Subject: Crop-scouting robot for a pepper nursery

Hello,

We are equipping one pepper nursery with robots that drive along the heating pipes between the rows, photograph the crop and log temperature and humidity. The grower wants 10 a year as blocks are replanted. The robot must also drive and turn by itself on the concrete path, which is 2.5 m wide.

The pipes are 45 mm in diameter, lie at 425 mm centres give or take 8 mm, and reach 45 °C. At the head of each row a bend of the same pipe joins the pair, with its top 40 mm above the concrete, and the robot has to climb over it. The free aisle is 950 mm wide, centred on the pipes. The service lift takes 1.2 m of length, and doors are 2.1 m high. Two people must be able to lift the robot, so 50 kg at most.

We need one camera that can be set anywhere between 0.7 and 1.6 m above the path, and another between 0.55 and 0.75 m. Each carries 1 kg. At 1.6 m, a 10 N sideways push may move the camera by 5 mm at most.

It should do 0.6 m/s in the row and run six hours on a 24 V battery at an average of 75 W. The air is warm and wet, so IP54. People work there: it must stop within 0.3 m, stay put without power, and have an emergency stop within reach from either end. Someone will lean on the leading end, so allow 250 N anywhere along it.

We can pay about EUR 12,000 each. Your workshop does sheet metal and machining. We know that your printer takes 220 mm square, and we won't pay for moulds.

Regards

# The design

**What the site asks of the chassis**

I budget 36 kg, but adding up the pieces gives nearer 41 kg. I therefore size for 43 kg with both 1 kg payloads. With about three fifths of that on the driven end, each drive wheel carries 0.6 × 43 × 9.81 / 2 = 127 N.

The hard cases are the pipe bend, the wandering gauge, a person leaning on the front, and a tall camera on a narrow machine.

**Two surfaces, one axle**

The robot needs rubber on concrete and a narrow track on pipe. Separate wheel sets with a lift would need another actuator and its controls, which would add cost. I put both on one axle: a 272 mm rail tread over the pipe, and a 320 mm tyre outside it. On the rails the tyre hangs 24 mm below the pipe's top, which is still 16 mm above path level.

Two driven wheels and two castors steer by speed difference. A steered axle would need a third drive and a larger turning circle. This layout turns about the drive axle within a circle of 1.9 m. The castors stand outside the pipes and hang free in the row, where two 70 mm rollers carry the tail.

**One groove, one flat**

Two grooved wheels would hold the robot on a perfect track. But a 45 mm pipe in a groove of 28 mm radius and 9 mm depth can move only 5.5 × sin 47° = 4 mm sideways before it sits on the flange's edge. Two such wheels allow 8 mm together, which leaves nothing for a gauge that wanders by 8. So the left wheel and roller are grooved 9 mm deep and guide, while the right ones are flat and float. With the right pipe 8 mm too far out, about 2 mm remains to the wheel disc and tyre.

**Climbing the bend**

The bend's centre is 17.5 mm above the path. The grooved wheel's flange has a radius of 145 mm and meets it at arccos(142.5 / 167.5) = 32°. Lifting 127 N there takes 127 × 0.145 × sin 32° = 9.7 Nm. The gearmotor gives 9 Nm rated and 29 Nm peak, so the climb is a short overload.

On the pipe, two treads at a friction of 0.6 hold 152 N, above the 2 × 9 / 0.136 = 132 N of rated torque. Each tail roller has a cone at its inner end. Its small end clears the bend by 1 mm, so the roller rolls up instead of butting.

**Worm gearmotors and their own bearings**

A planetary motor would waste less power, but it needs a holding brake. A 60:1 worm holds the robot unpowered and comes as a bought unit. I accept an efficiency of under 40%. At 53 rpm the 272 mm tread runs at 0.75 m/s.

A wheel on the gearbox shaft would put its tyre 111 mm outside the gearbox face, with 14 Nm of steady bending on the gearbox's bearings. Instead, the gearbox gives only torque, through an Oldham coupling. The 20 mm stainless axle runs in two 6004 bearings, 36 mm apart. The hub is a bell that reaches back over the bearing housing, so the rail tread stands over the inner bearing. The coupling's key bears 97 MPa at 29 Nm: 3,867 N on 20 × 2 mm.

Wheel cores, rims and drums are turned from HDPE, at about a third of aluminium's density, which helps the lifting limit. Plastic creeps under bolts, so each of the twelve through bolts clamps on aluminium sleeves. The sleeves in the core also key the stretched polyurethane tread.

**A wet greenhouse and a body that sheds heat**

A profile frame with panels needs a seal along every edge. I choose a welded body in 5052 sheet, mostly 2 mm thick, laser-cut and folded, with slots as bend reliefs. Two millimetres can't hold an M6 thread, so blind clinched nuts take the screws and keep water out. The computer's heat spreader sits on an aluminium plate on the deck, which carries heat into the body.

The electronics box is 452 × 328 mm, too large for the printer, and a mould is ruled out. Its wall is six glued PETG segments, none longer than 184 mm. The inner ledge slopes at 45° so that it prints without support. Gland holes are drilled and spot-faced afterwards for a flat seal.

**Bars to lift, lean on and fit things to**

Slotted 30 × 30 profiles need little more than sawing, and the integrator can move instruments along them. The side rails run past the body at both ends as lifting handles.

At the front, a 620 mm cross bar stands on two supports. With 250 N at its tip, the bar sees 250 × 223 / 2,005 = 28 MPa. The nearer support carries 250 × 382 / 144 = 663 N. With the push at the tip of the bar's safety edge, 40 mm ahead of the bar's middle, it sees (663 × 202 + 250 × 40) / 2,005 = 72 MPa beyond its gusset. The push makes 250 × 0.212 = 53 Nm about the axle, and the tail's weight holds 0.4 × 43 × 9.81 × 0.48 = 81 Nm, so the robot doesn't tip.

**Cameras at any height**

Powered lifts would spend money on a setting that changes with the crop. Slit collars clamp on round tubes by hand. The upper camera's tube is stainless, 30 × 1.2 mm. At 1.6 m, 10 N bends it 10 × 1,207³ / (3 × 193,000 × 11,276) = 2.7 mm. Aluminium of the same section would give about 7.5 mm and miss the limit.

The tilt joints squeeze a rubber washer. A 1 kg load at 86 mm makes 0.85 Nm, which needs about 170 N of clamping, little for an M5 screw. Collars and arms are sintered nylon, since ten a year pay for no tool.

**Stopping and power**

Both stop buttons and a safety edge at each end drop a self-holding relay and its contactor. The contactor then lays the motors on a 0.47 ohm resistor. A laser scanner under the floor also drops the contactor, through a second relay that doesn't latch, when someone enters its stop fields, which reach 0.4 m past each end. Two small sensors watch for the ends of the pipes.

The battery holds 25.6 × 20 = 512 Wh, and six hours at 75 W take 450. It lies low between the axles.

The mast cameras' leads enter through split glands in the nose, with spare loops inside. The upper loop is about 250 mm deep and gives 500 mm. Raising the camera from 1.24 m, where its lead is fitted, to 1.6 m takes 360.

**Building and servicing it**

The body is welded and coated first. Tail brackets, drives and wheels follow, then the profiles. The power parts go in through the open deck and the rear door, and then the board plate, box, masts and cameras go on. The battery goes in last through the rear door, behind a stop bar with two wing nuts. Each double wheel comes off with one end screw.

**Check against the brief**

- Turning on a 2.5 m path: met, 1.9 m.
- Gauge of 425 ± 8 mm: missed. It holds while the left pipe sits centred in its groove, with about 2 mm left at the wide end. But the groove allows 4 mm of play, and the left tyre stands only 4 mm from the centred pipe. So the left tyre must stand further from its groove, and the right wheel more than 4 − 2 = 2 mm further out, or the tyres rub on the pipes. Both distances have to be worked out together with the new flange and treads.
- Climbing the bend: missed. The torque is met at peak only, and the 32° contact needs a friction of about tan 32° = 0.62, slightly above the 0.6 assumed for the treads, so by this sum the grooved wheel slips. Its flange must be lower, which flattens the contact but guides less. That alone gains too little: even the flat wheel meets the bend at arccos(142.5 / 158.5) = 26° and needs 0.49, which a wet tread may not hold, so both treads must be smaller too. The sizes have to be worked out, and the climb is to be tested, dry and wet.
- Pipes at 45 °C: not shown. From 20 °C, a roller's acetal bearing seat grows about 28 × 25 × 0.0001 = 0.07 mm more than the bearing. The fit is 0.08 mm tight, and tolerance and creep can take the rest. A tighter fit or another hold for the outer rings has to be worked out, then tested hot.
- Aisle: met. The lower camera reaches at most 430 mm from the centre, of 475.
- Length: met, 1,112 mm of 1,200 with a safety edge at each end. Height: met, 1,853 mm of 2,100.
- Mass: about 41 kg of 50 by estimate; to be weighed.
- Camera heights: met for 0.7 to 1.6 m and 0.55 to 0.75 m. Looking level, the tubes allow 0.43 to 1.77 m and 0.50 to 0.93 m; the upper lead's spare length ends at about 1.74 m.
- 1 kg at each camera: the tilt joints hold by calculation when new; their hold once rubber and nylon have relaxed, and the collars' grip on the tubes, are to be tested.
- Sway: 2.7 mm of 5 for the tube alone; collar, clamps and body are to be tested.
- Speed: met, 0.75 m/s for the 0.6 asked. Even 240 mm treads, which would bring the tyres down to path level, give 0.67.
- Six hours at 75 W on 24 V: met by a new battery only. Once it has aged below 450 / 512 = 88% of its capacity it misses, so a larger battery or a date for replacing it has to be worked out; the average draw is to be tested.
- IP54: missed as yet. The gearmotors, switches, panel sockets, antenna and climate probe are bought to IP54 or better, since a cover could keep a hand from a stop button or hold in a motor's heat. The depth cameras, positioning beacon, split glands and USB plugs carry no stated rating and are weak points; for each, an IP54 version that fits has to be found. A cover will do only where it doesn't blind a sensor. The whole robot is then to be tested.
- Stopping in 0.3 m: I estimate 0.15 to 0.175 m; to be tested.
- Holding without power: met by the worms. Emergency stops: one faces each way, at most 0.37 m in from its end but only about 0.4 m up. Whether people reach them quickly enough is to be tested; if not, they must move higher.
- 250 N on the leading end: met for the profiles, 72 MPa at worst against a yield of about 170; the grip of the corner angles' screws, the gussets and the nose wall are to be tested.
- No moulds, 220 mm printer: met.
- Price: not costed; parts and workshop hours have to be added up against the EUR 12,000 before release. Bought gearmotors, sawn profiles, hand-set cameras and the single axle serve it.

Two hazards stay open. The drive wheels hide the two front corners from the scanner at close range. Someone there could be hit, even after a scanner stop that has released itself, so the cross bar carries a safety edge along its whole length, in the stop buttons' loop. On the path, and after every stop until it has passed the corners that were hidden, the robot may go only as fast as lets it halt within that edge's give, a speed still to be worked out from the give of the edge that is bought and from the tested stop. The model below has neither this limit nor the new wheel sizes and spacing, nor a surer hold for the roller bearings, nor an answer to the battery's ageing, nor the IP54 versions still to be found, and it can't be released without them. I estimate that the tail bracket's wing sees up to 156 MPa if a castor jams, against a yield of 160 to 193. That is too close for an estimate, so the wing must be made thicker or ribbed, and its stress worked out anew, before release. This is then to be tested, and 10 mm steps are taken at a creep.

design.py (build123d, millimetres) builds the pieces and their assembly, and ends with product, the parts list, where each made piece names the folder of its shop programs. Its other words: bodies: what moves as one, the first standing still; joins: how the copies of a body hold; joints: a tree, each at 0 in the pose drawn; couples: gears, screws, belts and cables; rolls: how it runs on the floor; cables: drawn only; order: each copy with the way it comes from, and how far; show: about six seconds of the product at work; along: threaded on before the wire is fixed; yearly: how many are made in a year; spec: the ratings, loads, sizes and flows of such a product; drives: what moves each axis; tools: tool points with their payload. Part 1 of 4:

FILE: design.py
"""Greenhouse pipe-rail crop robot. The origin lies on the floor under the drive axle; the drive end faces -y."""
import functools
import math

from build123d import *


# ---------------------------------------------------------------- sizes
SIDES = (-1, 1)  # left, right
CLEAR = {3: 3.4, 4: 4.5, 5: 5.5, 6: 6.6, 8: 9, 10: 11}  # clearance holes
PITCH = {3: 0.5, 4: 0.7, 5: 0.8, 6: 1, 8: 1.25}
TAP_DRILL = {3: 2.5, 4: 3.3, 5: 4.2, 6: 5, 8: 6.8}
CLINCH = {3: (4.2, 6.3, 1.5), 4: (5.4, 7.9, 2), 6: (8.7, 11, 3)}  # shank, body, height
CLINCH_SHANK, BLIND = 0.9, {4: (5.2, 9.8, 7), 6: (7.8, 12.7, 8)}  # the barrel that shuts a blind clinch nut: diameter, height, thread
STANDOFF_D = {3: 4.2, 4: 7.1, 5: 7.1}
SUNK_D = 13.5  # countersink for ISO 10642 M6
TRIPOD_D, TRIPOD_PITCH = 6.35, 1.27  # 1/4-20 UNC camera thread
LEAD_IN, RIB_SQUEEZE, WASHER_T, WAVE_T = 0.5, 0.25, 1, 0.5
# Sleeves take the clamping force of M6 screws in printed pieces; they bridge a profile's slot and a clinch nut's hole
SLEEVE_D, SLEEVE_PLAY, SLEEVE_WASHER_D, SLEEVE_WASHER_T = 14, 0.3, 18, 1.6

# Double wheels; x is the distance from the centre plane
GAUGE = 425  # between two 45 mm heating pipes; the groove follows the left one with 4 of play, so the right one may lie 10 nearer, but less than 10 - 4 = 6 further before a tyre rubs
TYRE_D, TYRE_W, TYRE_BORE, TYRE_RECESS_D = 320, 50, 280, 296
TYRE_STRETCH, TYRE_SQUEEZE = 3, 1.5  # over its rim, and between disc and outer ring
AXLE_Z = TYRE_D / 2
TREAD_D, RAIL_WHEEL_BORE, RAIL_WHEEL_LIP = 272, 208, 15
GROOVE_R, GROOVE_DEPTH, GROOVE_IN = 28, 9, 22.5  # wider than the pipe, so that it centres without wedging; its middle, from the wheel disc
TREAD_W, TREAD_SEAT_D, TREAD_STRETCH = 50, 254, 1.5  # a polyurethane ring, stretched over its seat
# The pipes' end bend comes at a wheel from the inside: shoulder, ring, nuts and inner disc stay clear of it, and the treads are to climb it, for which flange and treads are still too large
FLANGE_CHAMFER, SHOULDER_D, CLAMP_RING_D = 3, 276, 262
INNER_DISC_X, INNER_DISC_D, RING_T = 169, 246, 3
DRUM_X, DRUM_D, DRUM_BORE, DRUM_PILOT = INNER_DISC_X + RING_T, 234, 200, 3
DISC_X, DISC_D, DISC_T = 238, 290, 4
RAIL_WHEEL_X, TREAD_X = DISC_X - TREAD_W - DISC_T, DISC_X - GROOVE_IN
RIM_X, RIM_W, RIM_BORE = DISC_X + DISC_T, 40, 232
RIM_POCKET_D, RIM_POCKET_R = 16, 128  # lightening holes, shut by disc and outer ring
OUTER_RING_X, OUTER_RING_D, OUTER_RING_BORE = RIM_X + RIM_W, 292, RIM_BORE
WHEEL_BOLTS, WHEEL_BOLT_R, DRUM_SCREW_R = 12, 124, 111
TYRE_SCREW_R = 141.5  # their tips bite into the right tyre's side; on the left, the tread covers their holes
# Each wheel bolt clamps metal only, through a sleeve in the rim and one in the rail wheel, which stands 1 proud of the seat and keys the tread
WHEEL_SLEEVE_D, WHEEL_SLEEVE_BORE, WHEEL_SLEEVE_HOLE = 8, 5.3, 8.1
DOWEL_D, DOWEL_LENGTH, DOWEL_DEPTH, DOWEL_R = 5, 20, 10, 121.5  # they centre the stack until it is clamped
WINDOWS, WINDOW_R, WINDOW_D = 6, 85, 62

# Axle, bearings and hub
BEARING_6004, BEARING_6001 = (20, 42, 12, 27), (12, 28, 8, 17.1)  # bore, outside, width, inner ring
AXLE_D, SEAT_D, BEARING_W = BEARING_6004[:3]
BEARING_X = (210, 246)
SHAFT_D, SHAFT_END_X, AXLE_X, AXLE_END_X = 15, 188, 199, 289
COLLAR_D = 25
COUPLING_X, COUPLING_D, COUPLING_L = 160, 28, 35
CROSS_SLOT, CROSS_DEPTH, CROSS_WEB, CROSS_TONGUE, CROSS_PLAY = 8, 6, 3, 5.5, 0.05  # Oldham coupling: slot width and depth, web, height of a tongue, its play
MOTOR_KEY, HUB_KEY = (5, 25, 3, 2.3), (6, 20, 3.5, 2.8)  # DIN 6885 A: width, length, depth in shaft and in hub
MOTOR_KEY_X, HUB_KEY_X = 174, 276
HOUSING_D, HOUSING_END_X, FLANGE_D, FLANGE_T, PILOT_D, PILOT_L = 52, 262, 88, 8, 34, 4
HOUSING_BORE, HOUSING_RELIEF_D, HOUSING_RELIEF_L, HOUSING_SCREW_R = 30, 36, 6, 35
CLIP_GROOVE_D, CLIP_GROOVE_W = 44.5, 1.85  # DIN 472 42 x 1.75
HUB_PILOT_D, HUB_FLANGE_D, HUB_FLANGE_T, HUB_SCREW_R = 70, 104, 12, 43
HUB_ROOM_D, HUB_BELL_D, HUB_FLOOR_X, HUB_BELL_X, HUB_BOSS_D, HUB_END_X = 56, 66, 264, 271, 40, 290
END_WASHER_D, END_WASHER_T, LOCK_WASHER_T, END_THREAD = 32, 4, 2, 18

# Gearmotors and their plates
MOTOR_X, WORM_Y, MOTOR_Z, RATIO = 124, 31, 211, 60
CAN_D, CAP_D = 63, 65
CAN_Z, SHIELD_Z, CAP_Z, CAP_TOP = 15, 157, 168, 202  # above the motor's foot
OUTLET_Z, OUTLET_R = 388, 36
BOSS_R, BOSS_ANGLES = 25.4, (60, 180, 300)  # three M6 on a 50.8 circle
PLATE_T, PLATE_R, PLATE_END, PLATE_Z = 8, 46, 168, (131, 225)
PLATE_SCREWS = [(y, z) for y in (108, 154) for z in (148, 209)]

# Body
SHEET, LID_T, BEND_R, SEAM = 2, 1.5, 2, 0.2  # lid and door are thinner than the body
FOLD = SHEET + BEND_R
BODY_X, NOSE_X, CHEEK_T = 272, 156, 4
NOSE_Y, WALL_Y, REAR_Y = 88, 175, 545
FLOOR_Z, DECK_Z = 129, 425
CHEEK_END = WALL_Y + 8
DECK_OPENING = (370, 256)  # under the board plate; the power bay is fitted out through it
BACKING_X, BACKING_LIP, BACKING_T, BACKING_R, BACKING_WINDOW = 95, 35, 3, 4, (92, 150)
BACKING_Z = (FLOOR_Z + SHEET + SEAM, DECK_Z - FOLD)
HATCH_X, HATCH_Z, HATCH_LAP = 202, (144, 355), 15
DOOR_SCREWS = ([(s * (HATCH_X + HATCH_LAP / 2), z) for s in SIDES for z in (170, 250, 330)]
               + [(s * x, z + e * HATCH_LAP / 2) for s in SIDES for x in (58, 160) for z, e in zip(HATCH_Z, SIDES)])
COVER_FOAM, COVER_SET, COVER_SPACER_D = 3, 2, 7  # under door and nose plate, foam is squeezed down to spacers
NOSE_PLATE_X, NOSE_PLATE_Y = 150, (100, 200)
NOSE_OPENING_X, NOSE_OPENING_Y = (10, 132), (124, 192)
NOSE_SCREWS = [(x, y) for x in (-142, 0, 142) for y in (112, 172)]
NOSE_PLATE_Z = DECK_Z + COVER_SET
NOSE_GLANDS_AT, SOCKET_D = [(-115, 156), (-85, 174), (-54, 156)], 16
BLANK_AT = (34, 335)  # a screw that shuts a spare hole in the nose wall
MOTOR_PLUG_X, MOTOR_PLUG_Z, MOTOR_PLUG_OUT = 73, 324, 12
SWITCH_X, SWITCH_Z, STOP_HOLE, KEY_HOLE = 214, 387, 22.3, 19.2
GEAR_X, GEAR_Z, GEAR_SPAN, BUS_PITCH = 220, 330, 70, 13  # the screws of negative bus bar and contactor on the wheel walls
CHARGE_AT, RESET_AT, REAR_STOP_AT = (-150, 394), (100, 396), (155, 396)
RANGE_SENSOR_AT, RANGE_BODY, RANGE_HEAD, RANGE_HOLES, RANGE_BOSS_D = (0, 270), (50, 50, 35), (44, 70), (40, 40), 14  # under the floor; it scans 82 above the path
DRAINS_AT, DRAIN_D, DRAIN_BORE, DRAIN_BOSS = [(0, 140), (0, 520)], 12, 7, (20, 10)  # one at each end, since the robot pitches at every row's entry
PIPE_GLAND_AT = (-72, 165)  # in the nose wall, under the left bar support

# Slotted profiles, 30 x 30 with 8 mm slots
PROFILE, PROFILE_R, CORE_D, VOID_D, VOID_AT = 30, 2, 6.8, 3.8, 11.6
SLOT = [(4.1, 15), (4.1, 12.8), (8.25, 12.8), (8.25, 9.5), (4.75, 6)]  # half a slot
HALF = PROFILE / 2
SLOT_W, SLOT_LIP = 2 * SLOT[0][0], HALF - SLOT[1][1]
RAIL_X, RAIL_Z, RAIL_Y, RAIL_L = BODY_X - SHEET - HALF, DECK_Z - HALF, -25, 900
RAIL_END, RAIL_GAP = RAIL_Y + RAIL_L, 2
TROUGH_X, TROUGH_Z = RAIL_X - HALF - RAIL_GAP - SHEET, RAIL_Z - HALF - RAIL_GAP - SHEET  # its faces toward the power bay
DECK_X = TROUGH_X - SEAM
RAIL_SCREWS_Y = (195, 360, 525)
BAR_L, BAR_Y, BAR_Z, SUPPORT_X, SUPPORT_THREAD = 620, -172, 262, 72, 19
SUPPORT_L, FAR_BAR_L = NOSE_Y - BAR_Y - HALF, 2 * (RAIL_X - HALF)
BAR_STUD_X, BAR_SCREW_X = 110, 160
ANGLE, ANGLE_T, ANGLE_W, ANGLE_HOLE = 30, 4, 26, 19
GUSSET, GUSSET_W, GUSSET_RIB, GUSSET_HOLES = 58, 28, 2, (19, 45)  # under each bar support
TIES_Y = {-1: (15, 145, 378), 1: (145,)}
SUPPORT_TIE_Y = 20
EDGE_W, EDGE_OUT, EDGE_LEAD_X, BAR_EDGE_LEAD_X = 20, 25, 228, 48  # safety edges along far cross member and cross bar

# A pipe sensor under each end's profile looks out past the leading wheel; y runs inward from the slot, and z up from the profile's underside
PIPE_SENSOR, PIPE_SENSOR_PITCH, PIPE_LENS, PIPE_TILT = (28, 8, 14), 18, (23, -21), 30
SENSOR_FOOT, SENSOR_SCREW_X, SENSOR_LEG = (36, -9), 24, [(12, -13), (33, -26), (41, -26)]

# Masts and cameras
MAST_D, MAST_Y, MAST_Z, MAST_L, MAST_WALL = 30, 52, 100, 1750, 1.2
SHORT_D, SHORT_X, SHORT_Y, SHORT_Z, SHORT_L = 25, -297, 252, 215, 680
MAST_CLAMPS_Z, MAST_CLAMP_W, MAST_CLAMP_H, MAST_CLAMP_T, MAST_CLAMP_SCREW = (163, 371), 78, 44, 8, 31
MAST_RING_D, MAST_NECK, MAST_PINCH, MAST_EAR, MAST_EAR_R, MAST_FILLET = 40, 24, 27, 34, 11, 6.5
SHORT_CLAMPS_Z, SHORT_CLAMP_W, SHORT_CLAMP_T, SHORT_CLAMP_SCREW = (246, RAIL_Z), 78, 6, 28
COLLAR_H, COLLAR_WALL, CLAMP_PLAY, EAR_W, EAR_R, EAR_OUT, SLIT = 40, 5.5, 0.2, 16, 9.5, 9, 2
PIVOT, LUG_R, LUG_T, ARM_R, ARM_T = 42, 15, 10, 18, 12
FRICTION_T, FRICTION_FREE = 1, 1.2  # a rubber washer, squeezed and free
UPPER_Z, UPPER_TILT, LOWER_Z, LOWER_TILT = 1288, 11, 798, -33
ARM_PLATE_W, UPPER_PLATE, LOWER_PLATE = 40, ((-42, -26), (-35, 35)), ((-45, -27), (-30, 40))
TAB_X, CROP_CAMERA, CROP_CAMERA_Z, DEPTH_X, TRIPOD_GRIP = (-34, -28), (50, 56, 41), -63, -36, 6
TAB_W, TAB_TOP, TAB_PLAY, TAB_BOLT_Z = 28, -19, 0.2, -28
DEPTH_CAMERA, DEPTH_PITCH, DEPTH_THREAD = (25, 90, 25), 45, 4  # two M3 in its back
DEPTH_TAB_W, DEPTH_TAB_T, DEPTH_TAB_Z, DEPTH_BOLT_Z = 56, 3, (20, 59), 27
CROP_SOCKET, USB_SHELL, USB_PLUG_L = (21, -5), (8.3, 2.6, 6.5), 22  # USB-C
NAV_Z, NAV_LEG, NAV_TAB, NAV_W, NAV_BEND, NAV_SCREW = 382, 32, 38, 70, 60, 22
NAV_SCREWS = [(s * 24, NAV_Z + 22) for s in SIDES]

# Antenna, probe and beacon
POD_D, POD_L, POD_SEAT_D, POD_SEAT_L, POD_POCKET_D, POD_FLOOR = 40, 74, 48, 23, 32, 8
ANTENNA_AT, PROBE_AT, PROBE_RISE = (-208, 150, 466), (211, 145, 443), 40
HOLDER_Y, HOLDER_T, HOLDER_SCREWS_Y, HOLDER_ARM_H = (178, 275), 8, (215, 260), 25
HOLDER_ARM = [(255, 172), (255, 198), (228, 198), (214, 168), (228, 152)]
BEACON_Y, BEACON_PLATE, BEACON_EAR, BEACON_SCREW, BEACON_WEB = 847, (86, 56, 10), 35, 15, 4

# Electronics box
BOX_W, BOX_L, BOX_Y, BOX_R, BOX_H = 452, 328, 370, 40, 91
BOX_WALL, BOX_RIM, BOX_SEAM_X, GLUE = 4, 16, 92, 0.1
GASKET_T, GASKET_SET, GASKET_HOLE = 5, 3.2, 8.5  # soft closed-cell foam, squeezed to the height of the M4 nuts that lie in it
BOX_Z = DECK_Z + GASKET_SET
LID_Z = BOX_Z + BOX_H + GASKET_SET
STUD_IN, STUD_L = 8, 120
BOX_STUDS = ([(s * x, e * (BOX_L / 2 - STUD_IN)) for s in SIDES for e in SIDES for x in (62, 186)]
             + [(s * (BOX_W / 2 - STUD_IN), e * 71) for s in SIDES for e in SIDES])
GLAND_Z = 470
BIG_GLANDS_X, SMALL_GLANDS_X = (-155, -124, 124, 155), [20.5 * k for k in range(-2, 3)]
NAV_GLAND_X, BEACON_GLAND_X, VENT_X, FAR_GLANDS_X = -32, 32, 0, (124, 155)
GLAND_PLAY, SPOT_FACE, SPOT_D = 0.2, 0.5, {12: 19, 16: 27, 20: 29, "vent": 21}  # each gland seals on a milled face round a drilled hole
# Thread, spot face and x of the holes in each wall segment, by its side and end
GLAND_HOLES = {(-1, -1): [(20, SPOT_D[20], BIG_GLANDS_X[:2])], (0, -1): [(12, SPOT_D[12], SMALL_GLANDS_X)], (1, -1): [(20, SPOT_D[20], BIG_GLANDS_X[2:])],
               (0, 1): [(12, SPOT_D[12], [BEACON_GLAND_X]), (12, SPOT_D["vent"], [VENT_X]), (16, SPOT_D[16], [NAV_GLAND_X])], (1, 1): [(12, SPOT_D[12], FAR_GLANDS_X)]}

# Inside the box
TRAY_LAP, TRAY_R, TRAY_Z = 15, 20, DECK_Z  # the board plate laps the deck's opening
TRAY_W, TRAY_L = [side + 2 * TRAY_LAP for side in DECK_OPENING]
TRAY_SCREWS = [(s * x, BOX_Y + e * y) for s in SIDES for e in SIDES for x, y in (((TRAY_W - TRAY_LAP) / 2, 80), (110, (TRAY_L - TRAY_LAP) / 2))]
GROMMET_AT, GROMMET_HOLE = [(-85, 264), (138, 264), (-20, 264)], 34
PCB_T, PCB_Z = 1.6, TRAY_Z + 8
CONTROL, CONTROL_AT, CONTROL_HOLES = (130, 90), (-18, 345), (120, 80)
CONTROL_PLUGS = {"supply": (-44, -36), "coil": (-29, -36), "stop": (-16, -38), "reset": (-6, -38), "left encoder": (8, -38), "right encoder": (24, -38), "probe": (41, -38),
                 "converters": (-44, 36), "pipe": (-30, 38), "range": (-17, 38), "beacon": (-2, 38), "inertial": (13, 38), "driver": (38, 38),
                 "edge": (42, -25), "far pipe": (55, -25), "near edge": (29, -25)}
# Phoenix MSTB 5.08 mm headers, and a JST PH 2 mm socket for the range sensor's 24 V, which no 5 V lead's plug enters; the others are JST XH 2.5 mm
CONTROL_SERIES = {**dict.fromkeys(CONTROL_PLUGS, "XH"), "supply": "MSTB", "coil": "MSTB", "converters": "MSTB", "range": "PH"}
SERIES_H = {"MSTB": 12, "XH": 7, "PH": 6}
DRIVER, DRIVER_AT, DRIVER_HOLES = (85, 62), (138, 350), (77, 54)  # 49 from the control board's USB socket, for a straight plug
SENSE_AT = (DRIVER_AT[0] + 9, DRIVER_AT[1] + 10)
COMPUTER, COMPUTER_AT, COMPUTER_HOLES = (100, 79), (-120, 452), (86, 58)
RADIO, RADIO_AT, RADIO_HOLES = (56, 44), (-140, 325), (48, 36)
INERTIAL, INERTIAL_AT, INERTIAL_HOLES = (32, 28), (3, 450), (24, 20)
CONVERTERS_AT, CONVERTER_SPAN = [(110, 425), (110, 475)], 72

# Battery and tail
BATTERY, BATTERY_Y = (181, 165, 170), 285
BATTERY_PLUG, BATTERY_PLUG_AT, BATTERY_PLUG_IN, POLE_X = (37, 16, 48), (-45, 140), 20, 8  # in the face toward the door
TRAY_LIFT = 16  # the battery slides out level, over the door's sill
BATTERY_Z = FLOOR_Z + TRAY_LIFT + SHEET
BATTERY_TRAY_W, BATTERY_LIP, STRAP_W, STRAP_H = 256, 30, 30, BATTERY[2] + 1
BATTERY_TRAY_END, BATTERY_WINDOW, BATTERY_WINDOWS_Y = REAR_Y - FOLD, (140, 140), (290, 455)
STOP_BAR_Y, STOP_BAR_FOOT, BATTERY_PAD = BATTERY_Y + BATTERY[1] / 2 + GASKET_SET, 32, (160, 22)
TRAY_STUD_X, TRAY_FEET_Y, STOP_STUD_Y = 114, (252, 488), 389
FUSES_AT, FUSES_FOOT = (-165, 450), 8  # inside the door, beside the battery's way
RESISTOR_AT, RESISTOR_FOOT = (165, 340), 3
TAIL_Y, TAIL_T, TAIL_R, TAIL_W, TAIL_END_R = 480, 4, 5, 40, 13
TAIL_Z = FLOOR_Z - TAIL_T
TAIL_SCREWS = [(s * x, TAIL_Y + e * 20) for s in SIDES for x in (156, 220) for e in SIDES]
# Each roller has a cone on its inner end, on which it rolls up the pipes' end bend at 26 degrees at most
ROLLER_D, ROLLER_W, ROLLER_BORE, ROLLER_X = 70, 104, 22, 136
CONE_D, CONE_R, GUIDE_CONE_L, FLAT_CONE_L = 36, 200, 57, 42
ROLLER_Z = AXLE_Z - TREAD_D / 2 + ROLLER_D / 2
STUB_COLLAR_D, STUB_TIP, STUB_GROOVE_D, STUB_GROOVE_W, STUB_THREAD = 16, 4, 11.5, 1.1, 14  # DIN 471 12 x 1
STUB_FLOAT, STUB_CENTRE_D = 0.4, 7  # room for the acetal to grow when it is warm; the mouth of the tip's thread
TAIL_LEGS_X = (ROLLER_X - STUB_TIP, ROLLER_X + ROLLER_W + STUB_TIP)
# The castors run outside the pipes, like the tyres, and never cross the end bend; they clear the pipes and the rollers whichever way they swivel
CASTOR_X, CASTOR_Y, CASTOR_D, CASTOR_TRAIL, CASTOR_HEAD_R, CASTOR_STEM = 302, 600, 100, 25, 23, (10, 20)
CASTOR_WASHER_T, CASTOR_WING_X, CASTOR_WING_GAP, CASTOR_WING_R = 2, 222, 12, 10  # the wing that carries a castor leaves the door's way free

X, Y, Z = Vector(1, 0, 0), Vector(0, 1, 0), Vector(0, 0, 1)
FOOT = (Align.CENTER, Align.CENTER, Align.MIN)
CUT = Mode.SUBTRACT


# ---------------------------------------------------------------- features
def at(point, way=Z, across=None):
    """A place whose z axis points along way."""
    return Location(Plane(origin=point, x_dir=across or (X if abs(Vector(way).X) < 0.9 else Y), z_dir=way))


def polar(radius, angles):
    return [(radius * math.cos(math.radians(a)), radius * math.sin(math.radians(a))) for a in angles]


def circle_of(radius, count, start=0):
    return polar(radius, [start + 360 * k / count for k in range(count)])


def corners(centre, span):
    return [(centre[0] + s * span[0] / 2, centre[1] + e * span[1] / 2) for s in SIDES for e in SIDES]


def block(x, y, z, mode=Mode.ADD):
    """A block between two values on each axis."""
    with Locations((min(x), min(y), min(z))):
        Box(abs(x[1] - x[0]), abs(y[1] - y[0]), abs(z[1] - z[0]), align=Align.MIN, mode=mode)


def rods(d, starts, way, length, mode=Mode.ADD):
    with Locations(*[at(p, way) for p in starts]):
        Cylinder(d / 2, length, align=FOOT, mode=mode)


def rod(d, z0, z1, mode=Mode.ADD):
    rods(d, [(0, 0, z0)], Z, z1 - z0, mode)


def holes(d, starts, way, length):
    rods(d, starts, way, length, CUT)


def level(points, z):
    return [(x, y, z) for x, y in points]


def facing(points, y):
    return [(x, y, z) for x, z in points]


def drill_depth(d, thread):
    """How deep the tap drill goes under a blind thread."""
    return thread + 3 * PITCH[d]


def blind_threads(d, starts, way, depth):
    holes(d, starts, way, depth)
    holes(TAP_DRILL[d], starts, way, drill_depth(d, depth))


def countersinks(d, starts, way):
    with Locations(*[at(p, way) for p in starts]):
        Cone(d / 2, 0, d / 2, align=FOOT, mode=CUT)


def turned(points, mode=Mode.ADD):
    """Revolves an outline of (radius, z) about Z; (radius, z, r) is reached by an arc of radius r."""
    with BuildSketch(Plane.XZ, mode=Mode.PRIVATE) as section:
        with BuildLine():
            for a, b in zip(points, points[1:] + points[:1]):
                RadiusArc(a[:2], b[:2], b[2]) if len(b) == 3 else Line(a[:2], b[:2])
        make_face()
    revolve(section.sketch, Axis.Z, mode=mode)


def prism(points, plane, height, mode=Mode.ADD):
    """Extrudes an outline along its plane's normal; (u, v, r) is a corner rounded to r."""
    with BuildSketch(mode=Mode.PRIVATE) as outline:
        Polygon(*[p[:2] for p in points], align=None)
        for p in points:
            if len(p) == 3:
                fillet(outline.vertices().sort_by_distance((*p[:2], 0))[0], p[2])
    extrude(plane * outline.sketch, height, dir=plane.z_dir, mode=mode)


def slab(width, length, radius, place, height, mode=Mode.ADD):
    """A rectangle with round corners, extruded from place."""
    with BuildSketch(mode=Mode.PRIVATE) as outline:
        RectangleRounded(width, length, radius)
    extrude(place * outline.sketch, height, mode=mode)


def oblong(length, width, place, height, mode=Mode.ADD):
    with BuildSketch(mode=Mode.PRIVATE) as outline:
        SlotOverall(length, width)
    extrude(place * outline.sketch, height, mode=mode)


def hexagon(flats, z0, z1, mode=Mode.ADD):
    with BuildSketch(Plane.XY.offset(z0), mode=Mode.PRIVATE) as outline:
        RegularPolygon(flats / 2, 6, major_radius=False)
    extrude(outline.sketch, z1 - z0, mode=mode)


def bend(middle, first, second, length, thick=SHEET, radius=BEND_R, angle=90):
    """A sheet-metal bend about an axis through middle, from the direction first toward second."""
    way = first.cross(second)
    with BuildSketch(Plane(origin=middle, x_dir=first, z_dir=second * -1), mode=Mode.PRIVATE) as section:
        with Locations((radius + thick / 2, 0)):
            Rectangle(thick, length)
    revolve(section.sketch, Axis(middle, way), angle)


def front(y):
    """The plane of a wall that faces the drive end: u is x, v is z, and it grows toward -y."""
    return Plane(origin=(0, y, 0), x_dir=X, z_dir=-Y)


def sleeve(bore, outside, length, edge=LEAD_IN):
    """The outline of a plain ring with its edges broken."""
    a, b = bore / 2, outside / 2
    return [(a + edge, 0), (b - edge, 0), (b, edge), (b, length - edge), (b - edge, length), (a + edge, length), (a, length - edge), (a, edge)]


def lathe_piece(outline):
    with BuildPart() as piece:
        turned(outline)
    return piece.part


# ---------------------------------------------------------------- body
NOSE_IN = NOSE_X - CHEEK_T - SEAM
NOTCH_Z = TROUGH_Z - SEAM
MAST_SCREWS = [(s * MAST_CLAMP_SCREW, z) for z in MAST_CLAMPS_Z for s in SIDES]
SUPPORTS = [(s * SUPPORT_X, BAR_Z) for s in SIDES]
GUSSET_SCREWS = [(x, z - HALF - drop) for x, z in SUPPORTS for drop in GUSSET_HOLES]
MOTOR_PLUGS = [(s * MOTOR_PLUG_X, MOTOR_PLUG_Z) for s in SIDES]
GEAR_SCREWS = [(s * GEAR_X + e * GEAR_SPAN / 2, GEAR_Z) for s in SIDES for e in SIDES]
DECK_STUDS = [(x, BOX_Y + y) for x, y in BOX_STUDS]
TRAY_FEET = [(s * TRAY_STUD_X, y) for s in SIDES for y in TRAY_FEET_Y]
FUSE_FEET = [(FUSES_AT[0], FUSES_AT[1] + e * GEAR_SPAN / 2) for e in SIDES]
RESISTOR_FEET = [(RESISTOR_AT[0], RESISTOR_AT[1] + e * GEAR_SPAN / 2) for e in SIDES]
RANGE_SCREWS = corners(RANGE_SENSOR_AT, RANGE_HOLES)
STRAP_STUDS = [(s * TRAY_STUD_X, BATTERY_Y) for s in SIDES]
STOP_STUDS = [(s * TRAY_STUD_X, STOP_STUD_Y) for s in SIDES]
SHORT_SCREWS_Y = [SHORT_Y + e * SHORT_CLAMP_SCREW for e in SIDES]


def nose_openings(z, thick):
    (x0, x1), (y0, y1) = NOSE_OPENING_X, NOSE_OPENING_Y
    for s in SIDES:
        slab(x1 - x0, y1 - y0, 8, at((s * (x0 + x1) / 2, (y0 + y1) / 2, z)), thick, CUT)


def hatch_outline(lap, place, thick, mode=Mode.ADD):
    slab(2 * (HATCH_X + lap), HATCH_Z[1] - HATCH_Z[0] + 2 * lap, 6, place, thick, mode)


def make_hood():
    """Deck, nose wall, both wheel walls and the rear wall, from one blank."""
    under, top, deck = DECK_Z - SHEET, DECK_Z - FOLD, DECK_X
    edge = [(BODY_X, FLOOR_Z, FOLD), (BODY_X, NOTCH_Z), (deck, NOTCH_Z, FOLD + SEAM), (deck, top)]  # notched for the rail trough
    inner = NOSE_X + SEAM
    with BuildPart() as hood:
        block((-deck, deck), (WALL_Y + FOLD, REAR_Y - FOLD), (under, DECK_Z))
        block((-NOSE_IN, NOSE_IN), (NOSE_Y + FOLD, WALL_Y + FOLD), (under, DECK_Z))
        bend((0, NOSE_Y + FOLD, top), Z, -Y, 2 * NOSE_IN)
        block((-NOSE_IN, NOSE_IN), (NOSE_Y, NOSE_Y + SHEET), (FLOOR_Z, top))
        bend((0, REAR_Y - FOLD, top), Z, Y, 2 * deck)
        prism(edge + [(-p[0], *p[1:]) for p in edge[::-1]], front(REAR_Y), SHEET)
        for s in SIDES:
            bend((s * (inner + deck) / 2, WALL_Y + FOLD, top), Z, -Y, deck - inner)
            prism([(s * p[0], *p[1:]) for p in edge + [(inner, top), (inner, FLOOR_Z)]], front(WALL_Y + SHEET), SHEET)
            block((s * NOSE_IN, s * inner), (WALL_Y, CHEEK_END), (under, DECK_Z), CUT)  # the cheek's slot is the bend's relief
        # deck
        nose_openings(under, SHEET)
        holes(CLINCH[4][0], level(NOSE_SCREWS + DECK_STUDS + TRAY_SCREWS, under), Z, SHEET)
        slab(*DECK_OPENING, 8, at((0, BOX_Y, under)), SHEET, CUT)
        # nose wall
        holes(CLEAR[6], facing(MAST_SCREWS + GUSSET_SCREWS, NOSE_Y), Y, SHEET)
        holes(CLEAR[8], facing(SUPPORTS, NOSE_Y), Y, SHEET)
        holes(SOCKET_D + 0.2, facing(MOTOR_PLUGS, NOSE_Y), Y, SHEET)
        holes(CLEAR[4], facing([BLANK_AT], NOSE_Y), Y, SHEET)
        holes(12 + GLAND_PLAY, facing([PIPE_GLAND_AT], NOSE_Y), Y, SHEET)
        # wheel walls
        holes(STOP_HOLE, [(SWITCH_X, WALL_Y, SWITCH_Z)], Y, SHEET)
        holes(KEY_HOLE, [(-SWITCH_X, WALL_Y, SWITCH_Z)], Y, SHEET)
        holes(CLEAR[4], facing(GEAR_SCREWS, WALL_Y), Y, SHEET)
        # rear wall
        hatch_outline(0, at((0, REAR_Y, sum(HATCH_Z) / 2), -Y), SHEET, CUT)
        holes(CLINCH[4][0], facing(DOOR_SCREWS + NAV_SCREWS, REAR_Y), -Y, SHEET)
        holes(SOCKET_D + 0.2, facing([CHARGE_AT], REAR_Y), -Y, SHEET)
        holes(STOP_HOLE, facing([REAR_STOP_AT, RESET_AT], REAR_Y), -Y, SHEET)
    return hood.part


def make_tub():
    """Floor and both side walls."""
    y, z = (WALL_Y + SHEET + SEAM, REAR_Y - SHEET - SEAM), (FLOOR_Z, FLOOR_Z + SHEET)
    with BuildPart() as tub:
        block((FOLD - BODY_X, BODY_X - FOLD), y, z)
        block((-NOSE_IN, NOSE_IN), (NOSE_Y + SHEET + SEAM, y[0]), z)
        for s in SIDES:
            block((s * NOSE_IN, s * (NOSE_X + SEAM)), (WALL_Y, CHEEK_END), z, CUT)
            bend((s * (BODY_X - FOLD), sum(y) / 2, FLOOR_Z + FOLD), -Z, X * s, y[1] - y[0])
            block((s * (BODY_X - SHEET), s * BODY_X), y, (FLOOR_Z + FOLD, DECK_Z))
            holes(CLEAR[6], [(s * BODY_X, v, RAIL_Z) for v in RAIL_SCREWS_Y], X * -s, SHEET)
        holes(CLEAR[6], [(-BODY_X, v, SHORT_CLAMPS_Z[1]) for v in SHORT_SCREWS_Y], X, SHEET)
        holes(CLINCH[6][0], [(-BODY_X, v, SHORT_CLAMPS_Z[0]) for v in SHORT_SCREWS_Y], X, SHEET)
        holes(CLINCH[6][0], level(TAIL_SCREWS, FLOOR_Z), Z, SHEET)
        holes(STANDOFF_D[5], level(TRAY_FEET + FUSE_FEET + RESISTOR_FEET, FLOOR_Z), Z, SHEET)
        holes(RANGE_BOSS_D + 0.4, level([RANGE_SENSOR_AT], FLOOR_Z), Z, SHEET)
        holes(CLEAR[3], level(RANGE_SCREWS, FLOOR_Z), Z, SHEET)
        holes(DRAIN_D, level(DRAINS_AT, FLOOR_Z), Z, SHEET)
    return tub.part


def make_rail_trough():
    # Welded all round to deck, end walls and side wall, it shuts the body; the side rail lies outside it, and water runs off both ends
    half, knee = (REAR_Y - WALL_Y) / 2, TROUGH_Z + FOLD
    with BuildPart() as trough:
        prism([(-half, knee), (half, knee), (half, DECK_Z, FOLD), (-half, DECK_Z, FOLD)], Plane.YZ.offset(TROUGH_X), SHEET)
        bend((TROUGH_X + FOLD, 0, knee), -X, -Z, 2 * half)
        block((TROUGH_X + FOLD, BODY_X - SHEET), (-half, half), (TROUGH_Z, TROUGH_Z + SHEET))
    return trough.part


def make_cheek():
    """A side of the nose, which carries a drive plate. Its x and y are the robot's y and z."""
    with BuildPart() as cheek:
        prism([(NOSE_Y, FLOOR_Z), (CHEEK_END - SEAM, FLOOR_Z), (CHEEK_END - SEAM, DECK_Z), (NOSE_Y, DECK_Z, FOLD)], Plane.XY, CHEEK_T)
        holes(CLINCH[6][0], level(PLATE_SCREWS, 0), Z, CHEEK_T)
    return cheek.part


def make_mast_backing():
    # A channel behind the nose wall that takes the loads of mast and cross bar
    y, tall, fold = NOSE_Y + SHEET, BACKING_Z[1] - BACKING_Z[0], BACKING_T + BACKING_R
    with BuildPart() as backing:
        block((fold - BACKING_X, BACKING_X - fold), (y, y + BACKING_T), BACKING_Z)
        for s in SIDES:
            bend((s * (BACKING_X - fold), y + fold, sum(BACKING_Z) / 2), -Y, X * s, tall, BACKING_T, BACKING_R)
            block((s * (BACKING_X - BACKING_T), s * BACKING_X), (y + fold, y + BACKING_LIP), BACKING_Z)
        holes(CLINCH[6][0], facing(MAST_SCREWS + GUSSET_SCREWS, y), Y, BACKING_T)
        holes(CLEAR[8], facing(SUPPORTS, y), Y, BACKING_T)
        holes(SOCKET_D + 1, facing(MOTOR_PLUGS, y), Y, BACKING_T)
        holes(13, facing([PIPE_GLAND_AT], y), Y, BACKING_T)
        slab(*BACKING_WINDOW, 12, at((0, y, sum(MAST_CLAMPS_Z) / 2), Y), BACKING_T, CUT)
    return backing.part


def make_nose_plate():
    with BuildPart() as plate:
        slab(2 * NOSE_PLATE_X, NOSE_PLATE_Y[1] - NOSE_PLATE_Y[0], 3, at((0, sum(NOSE_PLATE_Y) / 2, 0)), SHEET)
        holes(CLEAR[4], level(NOSE_SCREWS, 0), Z, SHEET)
        holes(SOCKET_D + 0.2, level(NOSE_GLANDS_AT, 0), Z, SHEET)
    return plate.part


def make_battery_door():
    # Its x and y are the robot's x and z
    with BuildPart() as door:
        hatch_outline(HATCH_LAP, at((0, sum(HATCH_Z) / 2, 0)), LID_T)
        holes(CLEAR[4], level(DOOR_SCREWS, 0), Z, LID_T)
    return door.part


def make_nose_gasket():
    with BuildPart() as gasket:
        slab(2 * NOSE_PLATE_X - 1, NOSE_PLATE_Y[1] - NOSE_PLATE_Y[0] - 1, 3, at((0, sum(NOSE_PLATE_Y) / 2, 0)), COVER_FOAM)
        nose_openings(0, COVER_FOAM)
        holes(COVER_SPACER_D, level(NOSE_SCREWS, 0), Z, COVER_FOAM)
    return gasket.part


def make_door_gasket():
    with BuildPart() as gasket:
        hatch_outline(HATCH_LAP, at((0, sum(HATCH_Z) / 2, 0)), COVER_FOAM)
        hatch_outline(0, at((0, sum(HATCH_Z) / 2, 0)), COVER_FOAM, CUT)
        holes(COVER_SPACER_D, level(DOOR_SCREWS, 0), Z, COVER_FOAM)
    return gasket.part


def make_battery_pad():
    # On the stop bar, it takes up the battery's tolerance
    with BuildPart() as pad:
        slab(*BATTERY_PAD, 4, at((0, 0, 0)), GASKET_T)
    return pad.part


def make_battery_tray():
    # The battery slides on it from the door's sill to the lip
    lip, x = BATTERY_Y - BATTERY[1] / 2, (-BATTERY_TRAY_W / 2, BATTERY_TRAY_W / 2)
    with BuildPart() as tray:
        block(x, (lip + BEND_R, BATTERY_TRAY_END), (0, SHEET))
        bend((0, lip + BEND_R, FOLD), -Z, -Y, BATTERY_TRAY_W)
        block(x, (lip - SHEET, lip), (FOLD, BATTERY_LIP))
        holes(CLEAR[5], level(TRAY_FEET, 0), Z, SHEET)
        holes(5, level(STRAP_STUDS + STOP_STUDS, 0), Z, SHEET)
        for y in BATTERY_WINDOWS_Y:
            slab(*BATTERY_WINDOW, 12, at((0, y, 0)), SHEET, CUT)
    return tray.part


def make_battery_stop():
    # An angle behind the battery, under two wing nuts; it presses the battery against the tray's lip
    x = (-BATTERY_TRAY_W / 2, BATTERY_TRAY_W / 2)
    with BuildPart() as stop:
        block(x, (FOLD, STOP_BAR_FOOT), (0, SHEET))
        bend((0, FOLD, FOLD), -Z, -Y, BATTERY_TRAY_W)
        block(x, (0, SHEET), (FOLD, BATTERY_LIP))
        holes(CLEAR[5], [(u, y - STOP_BAR_Y, 0) for u, y in STOP_STUDS], Z, SHEET)
    return stop.part


def make_battery_strap():
    # A fixed hoop that the battery slides under
    half, top, y = BATTERY[0] / 2, STRAP_H, (-STRAP_W / 2, STRAP_W / 2)
    leg = half + BEND_R
    with BuildPart() as strap:
        block((-half, half), y, (top, top + SHEET))
        for s in SIDES:
            bend((s * half, 0, top - BEND_R), Z, X * s, STRAP_W)
            block((s * leg, s * (leg + SHEET)), y, (FOLD, top - BEND_R))
            bend((s * (leg + FOLD), 0, FOLD), X * -s, -Z, STRAP_W)
            block((s * (leg + FOLD), s * BATTERY_TRAY_W / 2), y, (0, SHEET))
        holes(CLEAR[5], [(x, 0, 0) for x, _ in STRAP_STUDS], Z, SHEET)
    return strap.part


# ---------------------------------------------------------------- drive
HOUSING_X = NOSE_X + PLATE_T
HOUSING_SCREWS = circle_of(HOUSING_SCREW_R, 4, 45)
BOSSES = polar(BOSS_R, BOSS_ANGLES)
HUB_SCREWS = circle_of(HUB_SCREW_R, 6, 30)
CLIP_X = BEARING_X[1] + BEARING_W
SPACER_L = BEARING_X[1] - BEARING_X[0] - BEARING_W
PLATE_OUTLINE = [(-PLATE_R, -PLATE_R, PLATE_R - 1), (PLATE_R, -PLATE_R, 30), (NOSE_Y, PLATE_Z[0] - AXLE_Z, 30), (PLATE_END, PLATE_Z[0] - AXLE_Z, 6),
                 (PLATE_END, PLATE_Z[1] - AXLE_Z, 6), (NOSE_Y, PLATE_Z[1] - AXLE_Z, 30), (PLATE_R, PLATE_R, 30), (-PLATE_R, PLATE_R, PLATE_R - 1)]
PLATE_SUNK = BOSSES + [(y, z - AXLE_Z) for y, z in PLATE_SCREWS]


def make_right_drive_plate():
    """Carries the gearmotor on one face and the bearing housing on the other, both on one bore."""
    with BuildPart() as plate:
        prism(PLATE_OUTLINE, Plane.XY, PLATE_T)
        rod(PILOT_D, 0, PLATE_T, CUT)
        countersinks(PILOT_D + 2 * LEAD_IN, [(0, 0, PLATE_T)], -Z)
        holes(6, level(HOUSING_SCREWS, 0), Z, PLATE_T)
        holes(CLEAR[6], level(PLATE_SUNK, 0), Z, PLATE_T)
        countersinks(SUNK_D, level(PLATE_SUNK, PLATE_T), -Z)
    return plate.part


def mirrored(shape, plane=Plane.XZ):
    with BuildPart() as piece:
        add(shape)
        mirror(about=plane, mode=Mode.REPLACE)
    return piece.part


def make_left_drive_plate():
    return mirrored(make_right_drive_plate())


def housing_outline():
    end, seat, clip = HOUSING_END_X - HOUSING_X, BEARING_X[0] - HOUSING_X, CLIP_X - HOUSING_X
    pilot, c = (PILOT_D - 0.03) / 2, LEAD_IN
    return [(HOUSING_BORE / 2, -PILOT_L), (pilot - c, -PILOT_L), (pilot, c - PILOT_L), (pilot, 0), (FLANGE_D / 2, 0), (FLANGE_D / 2, FLANGE_T - c),
            (FLANGE_D / 2 - c, FLANGE_T), (HOUSING_D / 2 + 2, FLANGE_T), (HOUSING_D / 2, FLANGE_T + 2, 2), (HOUSING_D / 2, end - c), (HOUSING_D / 2 - c, end),
            (SEAT_D / 2 + c, end), (SEAT_D / 2, end - c), (SEAT_D / 2, seat), (HOUSING_RELIEF_D / 2, seat), (HOUSING_RELIEF_D / 2, seat - HOUSING_RELIEF_L),
            (HOUSING_BORE / 2, seat - HOUSING_RELIEF_L)], clip


def make_bearing_housing():
    # Both 6004 bearings sit in one 42 H7 bore, between a shoulder and a circlip
    outline, clip = housing_outline()
    with BuildPart() as housing:
        turned(outline)
        rod(CLIP_GROOVE_D, clip, clip + CLIP_GROOVE_W, CUT)
        holes(CLEAR[6], level(HOUSING_SCREWS, 0), Z, FLANGE_T)
    return housing.part


def axle_outline():
    end, collar, free = AXLE_END_X - AXLE_X, BEARING_X[0] - AXLE_X, HUB_FLOOR_X - AXLE_X - 4
    head, seat, hub, c = COLLAR_D / 2, (AXLE_D + 0.01) / 2, (AXLE_D - 0.02) / 2, LEAD_IN  # the bearing seat is k6
    return [(0, 0), (head - c, 0), (head, c), (head, collar), (seat, collar), (seat, free), (hub, free + 1), (hub, end - c), (hub - c, end), (0, end)]


AXLE_KEYSEAT = (HUB_KEY, AXLE_D, HUB_KEY_X - AXLE_X)


def keyseat(key, shaft, z):
    width, length, depth, _ = key
    oblong(length, width, at((shaft / 2 - depth, 0, z), X, Z), width, CUT)


def keyway(key, bore, z0, z1):
    block((0, bore / 2 + key[3]), (-key[0] / 2, key[0] / 2), (z0, z1), CUT)


def make_axle():
    with BuildPart() as axle:
        turned(axle_outline())
        block((-CROSS_SLOT / 2, CROSS_SLOT / 2), (-COLLAR_D, COLLAR_D), (0, CROSS_DEPTH), CUT)
        keyseat(*AXLE_KEYSEAT)
        blind_threads(8, [(0, 0, AXLE_END_X - AXLE_X)], -Z, END_THREAD)
    return axle.part


COUPLING = sleeve(SHAFT_D, COUPLING_D, COUPLING_L)
CROSS_HALF, CROSS_X = CROSS_WEB / 2 + CROSS_TONGUE, (COUPLING_X + COUPLING_L + AXLE_X) / 2
COUPLING_DISC = [(0, -CROSS_HALF), (COUPLING_D / 2, -CROSS_HALF), (COUPLING_D / 2, CROSS_HALF), (0, CROSS_HALF)]
INNER_SPACER = sleeve(AXLE_D + 0.2, COLLAR_D, SPACER_L, 0.3)
HUB_SPACER = sleeve(AXLE_D + 0.2, COLLAR_D, HUB_FLOOR_X - CLIP_X, 0.3)
OUTER_SPACER = sleeve(HOUSING_RELIEF_D + 1, SEAT_D - 0.2, SPACER_L - 0.1, 0.3)  # shorter, so that the bearings are never braced against each other

END_WASHER = sleeve(CLEAR[8], END_WASHER_D, END_WASHER_T, 0.3)


def make_coupling():
    # Keyed and set-screwed on the gearmotor's shaft; the key's flank bears 97 MPa at the gear's limit of 29 Nm
    with BuildPart() as coupling:
        turned(COUPLING)
        keyway(MOTOR_KEY, SHAFT_D, 0, COUPLING_L)
        block((-COUPLING_D, COUPLING_D), (-CROSS_SLOT / 2, CROSS_SLOT / 2), (COUPLING_L - CROSS_DEPTH, COUPLING_L), CUT)
        holes(4, [(0, 0, MOTOR_KEY_X - COUPLING_X)], X, COUPLING_D)
    return coupling.part


def make_coupling_disc():
    # Its crossed tongues slide, greased, in the slots of coupling and axle, and take up 0.5 of offset between the two shafts
    half, tip = (CROSS_SLOT - CROSS_PLAY) / 2, CROSS_HALF - LEAD_IN
    tongue = [(-half, 0), (half, 0), (half, tip), (half - LEAD_IN, CROSS_HALF), (LEAD_IN - half, CROSS_HALF), (-half, tip)]
    with BuildPart() as disc:
        rod(COUPLING_D, -CROSS_WEB / 2, CROSS_WEB / 2)
        prism(tongue, front(COUPLING_D / 2), COUPLING_D)
        prism([(u, -v) for u, v in tongue], Plane.YZ.offset(-COUPLING_D / 2), COUPLING_D)
        turned(COUPLING_DISC, Mode.INTERSECT)
    return disc.part


def make_inner_spacer():
    return lathe_piece(INNER_SPACER)


def make_hub_spacer():
    return lathe_piece(HUB_SPACER)


def make_outer_spacer():
    return lathe_piece(OUTER_SPACER)


def make_end_washer():
    return lathe_piece(END_WASHER)


def hub_outline():
    floor, bell, end, flange = HUB_FLOOR_X - RIM_X, HUB_BELL_X - RIM_X, HUB_END_X - RIM_X, HUB_FLANGE_T
    pilot, c = (HUB_PILOT_D - 0.2) / 2, LEAD_IN
    return [(HUB_ROOM_D / 2 + c, -DISC_T), (pilot - c, -DISC_T), (pilot, c - DISC_T), (pilot, 0), (HUB_FLANGE_D / 2, 0), (HUB_FLANGE_D / 2, flange - 1),
            (HUB_FLANGE_D / 2 - 1, flange), (HUB_BELL_D / 2 + 3, flange), (HUB_BELL_D / 2, flange + 3, 3), (HUB_BELL_D / 2, bell - 4), (HUB_BELL_D / 2 - 4, bell, -4),
            (HUB_BOSS_D / 2 + 3, bell), (HUB_BOSS_D / 2, bell + 3, 3), (HUB_BOSS_D / 2, end - 1), (HUB_BOSS_D / 2 - 1, end), (AXLE_D / 2, end),
            (AXLE_D / 2, floor + c), (AXLE_D / 2 + c, floor), (HUB_ROOM_D / 2, floor), (HUB_ROOM_D / 2, c - DISC_T)]


def make_hub():
    # A bell that reaches back over the bearing housing
    with BuildPart() as hub:
        turned(hub_outline())
        keyway(HUB_KEY, AXLE_D, HUB_FLOOR_X - RIM_X, HUB_END_X - RIM_X)
        holes(6, level(HUB_SCREWS, 0), Z, HUB_FLANGE_T)
    return hub.part


# ---------------------------------------------------------------- double wheels
BOLTS = circle_of(WHEEL_BOLT_R, WHEEL_BOLTS)
DRUM_SCREWS = circle_of(DRUM_SCREW_R, WHEEL_BOLTS, 180 / WHEEL_BOLTS)
DOWELS, TYRE_SCREWS = circle_of(DOWEL_R, 2, 180 / WHEEL_BOLTS), circle_of(TYRE_SCREW_R, WHEEL_BOLTS)
RIM_POCKETS = [p for third in (1, 2) for k, p in enumerate(circle_of(RIM_POCKET_R, WHEEL_BOLTS, 120 * third / WHEEL_BOLTS)) if k % (WHEEL_BOLTS // 2)]  # none at the dowels
GUIDE_W, FLAT_W = DISC_X - RAIL_WHEEL_X, TREAD_W


def groove(tread, middle):
    """The round groove that sits on the pipe, from flange to flange."""
    flange, half = tread / 2 + GROOVE_DEPTH, math.sqrt(GROOVE_R ** 2 - (GROOVE_R - GROOVE_DEPTH) ** 2)
    return [(flange, middle - half), (flange, middle + half, GROOVE_R)]


def guide_tread_outline():
    a, b, c = (TREAD_SEAT_D - TREAD_STRETCH) / 2, TREAD_D / 2 + GROOVE_DEPTH, LEAD_IN
    return [(a + c, 0), (b - FLANGE_CHAMFER, 0), (b, FLANGE_CHAMFER), *groove(TREAD_D, TREAD_W - GROOVE_IN), (b, TREAD_W - c), (b - c, TREAD_W),
            (a + c, TREAD_W), (a, TREAD_W - c), (a, c)]


def core_outline(width):
    """A rail wheel's core: the tread's seat, a shoulder if it is wider than the tread, and inside a lip that takes the drum's screws."""
    a, seat, step, c = RAIL_WHEEL_BORE / 2, TREAD_SEAT_D / 2, width - TREAD_W, LEAD_IN
    b, shoulder = (SHOULDER_D / 2, [(SHOULDER_D / 2, step), (seat, step)]) if step else (seat, [])
    return [(a + c, 0), (b - c, 0), (b, c), *shoulder, (seat, width - 1), (seat - 1, width),
            (RIM_BORE / 2, width), (RIM_BORE / 2, RAIL_WHEEL_LIP), (a, RAIL_WHEEL_LIP), (a, c)]


GUIDE_WHEEL, FLAT_WHEEL = core_outline(GUIDE_W), core_outline(FLAT_W)
GUIDE_TREAD, FLAT_TREAD = guide_tread_outline(), sleeve(TREAD_SEAT_D - TREAD_STRETCH, TREAD_D, TREAD_W)
RIM = sleeve(RIM_BORE, TYRE_BORE, RIM_W, 1)
DRUM_W, DRUM_PILOT_D = RAIL_WHEEL_X - DRUM_X, RAIL_WHEEL_BORE - 0.4
DRUM = [(DRUM_BORE / 2, 0), (DRUM_D / 2, 0), (DRUM_D / 2, DRUM_W), (DRUM_PILOT_D / 2, DRUM_W), (DRUM_PILOT_D / 2, DRUM_W + DRUM_PILOT - LEAD_IN),
        (DRUM_PILOT_D / 2 - LEAD_IN, DRUM_W + DRUM_PILOT), (DRUM_BORE / 2, DRUM_W + DRUM_PILOT)]


def rail_wheel(outline, width):
    with BuildPart() as wheel:
        turned(outline)
        holes(WHEEL_SLEEVE_HOLE, level(BOLTS, 0), Z, width)
        holes(DOWEL_D + 0.1, level(DOWELS, width), -Z, DOWEL_DEPTH)
        holes(4, level(DRUM_SCREWS, 0), Z, RAIL_WHEEL_LIP)
    return wheel.part


def make_guide_wheel():
    """The left rail wheel keeps the robot on its track."""
    return rail_wheel(GUIDE_WHEEL, GUIDE_W)


def make_flat_wheel():
    """The right rail wheel floats on its pipe, so the gauge may wander."""
    return rail_wheel(FLAT_WHEEL, FLAT_W)


def keyed_tread(outline):
    # Twelve flutes in its bore take the sleeves
    with BuildPart() as tread:
        turned(outline)
        holes(WHEEL_SLEEVE_HOLE, level(BOLTS, 0), Z, TREAD_W)
    return tread.part


def make_guide_tread():
    return keyed_tread(GUIDE_TREAD)


def make_flat_tread():
    return keyed_tread(FLAT_TREAD)


def make_rim():
    with BuildPart() as rim:
        turned(RIM)
        holes(WHEEL_SLEEVE_HOLE, level(BOLTS, 0), Z, RIM_W)
        holes(RIM_POCKET_D, level(RIM_POCKETS, 0), Z, RIM_W)
        holes(DOWEL_D + 0.1, level(DOWELS, 0), Z, DOWEL_DEPTH)
    return rim.part


def make_drum():
    with BuildPart() as drum:
        turned(DRUM)
        holes(CLEAR[4], level(DRUM_SCREWS, 0), Z, DRUM_W)
    return drum.part


def flat_ring(outside, bore, thick, *patterns):
    with BuildPart() as ring:
        with BuildSketch():
            Circle(outside / 2)
            Circle(bore / 2, mode=CUT)
            for d, points in patterns:
                with Locations(*points):
                    Circle(d / 2, mode=CUT)
        extrude(amount=thick)
    return ring.part


def make_wheel_disc():
    return flat_ring(DISC_D, HUB_PILOT_D, DISC_T, (CLEAR[5], BOLTS), (CLEAR[6], HUB_SCREWS), (DOWEL_D, DOWELS), (3, TYRE_SCREWS), (WINDOW_D, circle_of(WINDOW_R, WINDOWS)))


def make_inner_disc():
    return flat_ring(INNER_DISC_D, DRUM_BORE, RING_T, (CLEAR[4], DRUM_SCREWS))


def make_clamp_ring():
    return flat_ring(CLAMP_RING_D, RAIL_WHEEL_BORE, DISC_T, (CLEAR[5], BOLTS), (CLEAR[4], DRUM_SCREWS))


def make_outer_ring():
    return flat_ring(OUTER_RING_D, OUTER_RING_BORE, RING_T, (CLEAR[5], BOLTS))


def make_tyre():
    r, bore, recess = TYRE_D / 2, (TYRE_BORE - TYRE_STRETCH) / 2, TYRE_RECESS_D / 2
    return lathe_piece([(bore, 0), (r - 6, 0), (r - 1, 5, -5), (r, TYRE_W / 2, -240), (r - 1, TYRE_W - 5, -240), (r - 6, TYRE_W, -5), (recess, TYRE_W),
                        (recess, RIM_W + TYRE_SQUEEZE), (bore, RIM_W + TYRE_SQUEEZE)])


# ---------------------------------------------------------------- tail
def roller_outline(outside, cone, *tread):
    """A cone, the tread, and seats for two 6001 bearings, one in each face, 0.08 tight so that they still grip when the acetal is warm."""
    seat, deep, c = BEARING_6001[1] / 2 - 0.04, BEARING_6001[2], LEAD_IN
    return [(seat + c, 0), (CONE_D / 2, 0), (outside, cone, CONE_R), *tread, (outside, ROLLER_W - c), (outside - c, ROLLER_W), (seat + c, ROLLER_W), (seat, ROLLER_W - c),
            (seat, ROLLER_W - deep), (ROLLER_BORE / 2, ROLLER_W - deep), (ROLLER_BORE / 2, deep), (seat, deep), (seat, c)]


ROLLER_GROOVE = TREAD_X - ROLLER_X
GUIDE_ROLLER = roller_outline(ROLLER_D / 2 + GROOVE_DEPTH, GUIDE_CONE_L, *groove(ROLLER_D, ROLLER_GROOVE))
FLAT_ROLLER = roller_outline(ROLLER_D / 2, FLAT_CONE_L)
STUB_L, STUB_SEAT = TAIL_LEGS_X[1] - ROLLER_X, ROLLER_W + STUB_FLOAT
STUB_R = (BEARING_6001[0] - 0.01) / 2  # g6: the inner rings stand still, and slide on by hand
STUB = [(0, -STUB_TIP), (STUB_R - LEAD_IN, -STUB_TIP), (STUB_R, LEAD_IN - STUB_TIP), (STUB_R, STUB_SEAT), (STUB_COLLAR_D / 2, STUB_SEAT), (STUB_COLLAR_D / 2, STUB_L), (0, STUB_L)]


def make_guide_roller():
    return lathe_piece(GUIDE_ROLLER)


def make_flat_roller():
    return lathe_piece(FLAT_ROLLER)


def make_stub_axle():
    with BuildPart() as stub:
        turned(STUB)
        turned([(STUB_GROOVE_D / 2, -STUB_GROOVE_W), (STUB_COLLAR_D, -STUB_GROOVE_W), (STUB_COLLAR_D, 0), (STUB_GROOVE_D / 2, 0)], CUT)
        blind_threads(6, [(0, 0, STUB_L)], -Z, STUB_THREAD)
        blind_threads(6, [(0, 0, -STUB_TIP)], Z, STUB_THREAD)
        with Locations((0, 0, -STUB_TIP)):
            Cone(STUB_CENTRE_D / 2, 0, STUB_CENTRE_D / 2 / math.tan(math.radians(30)), align=FOOT, mode=CUT)
    return stub.part
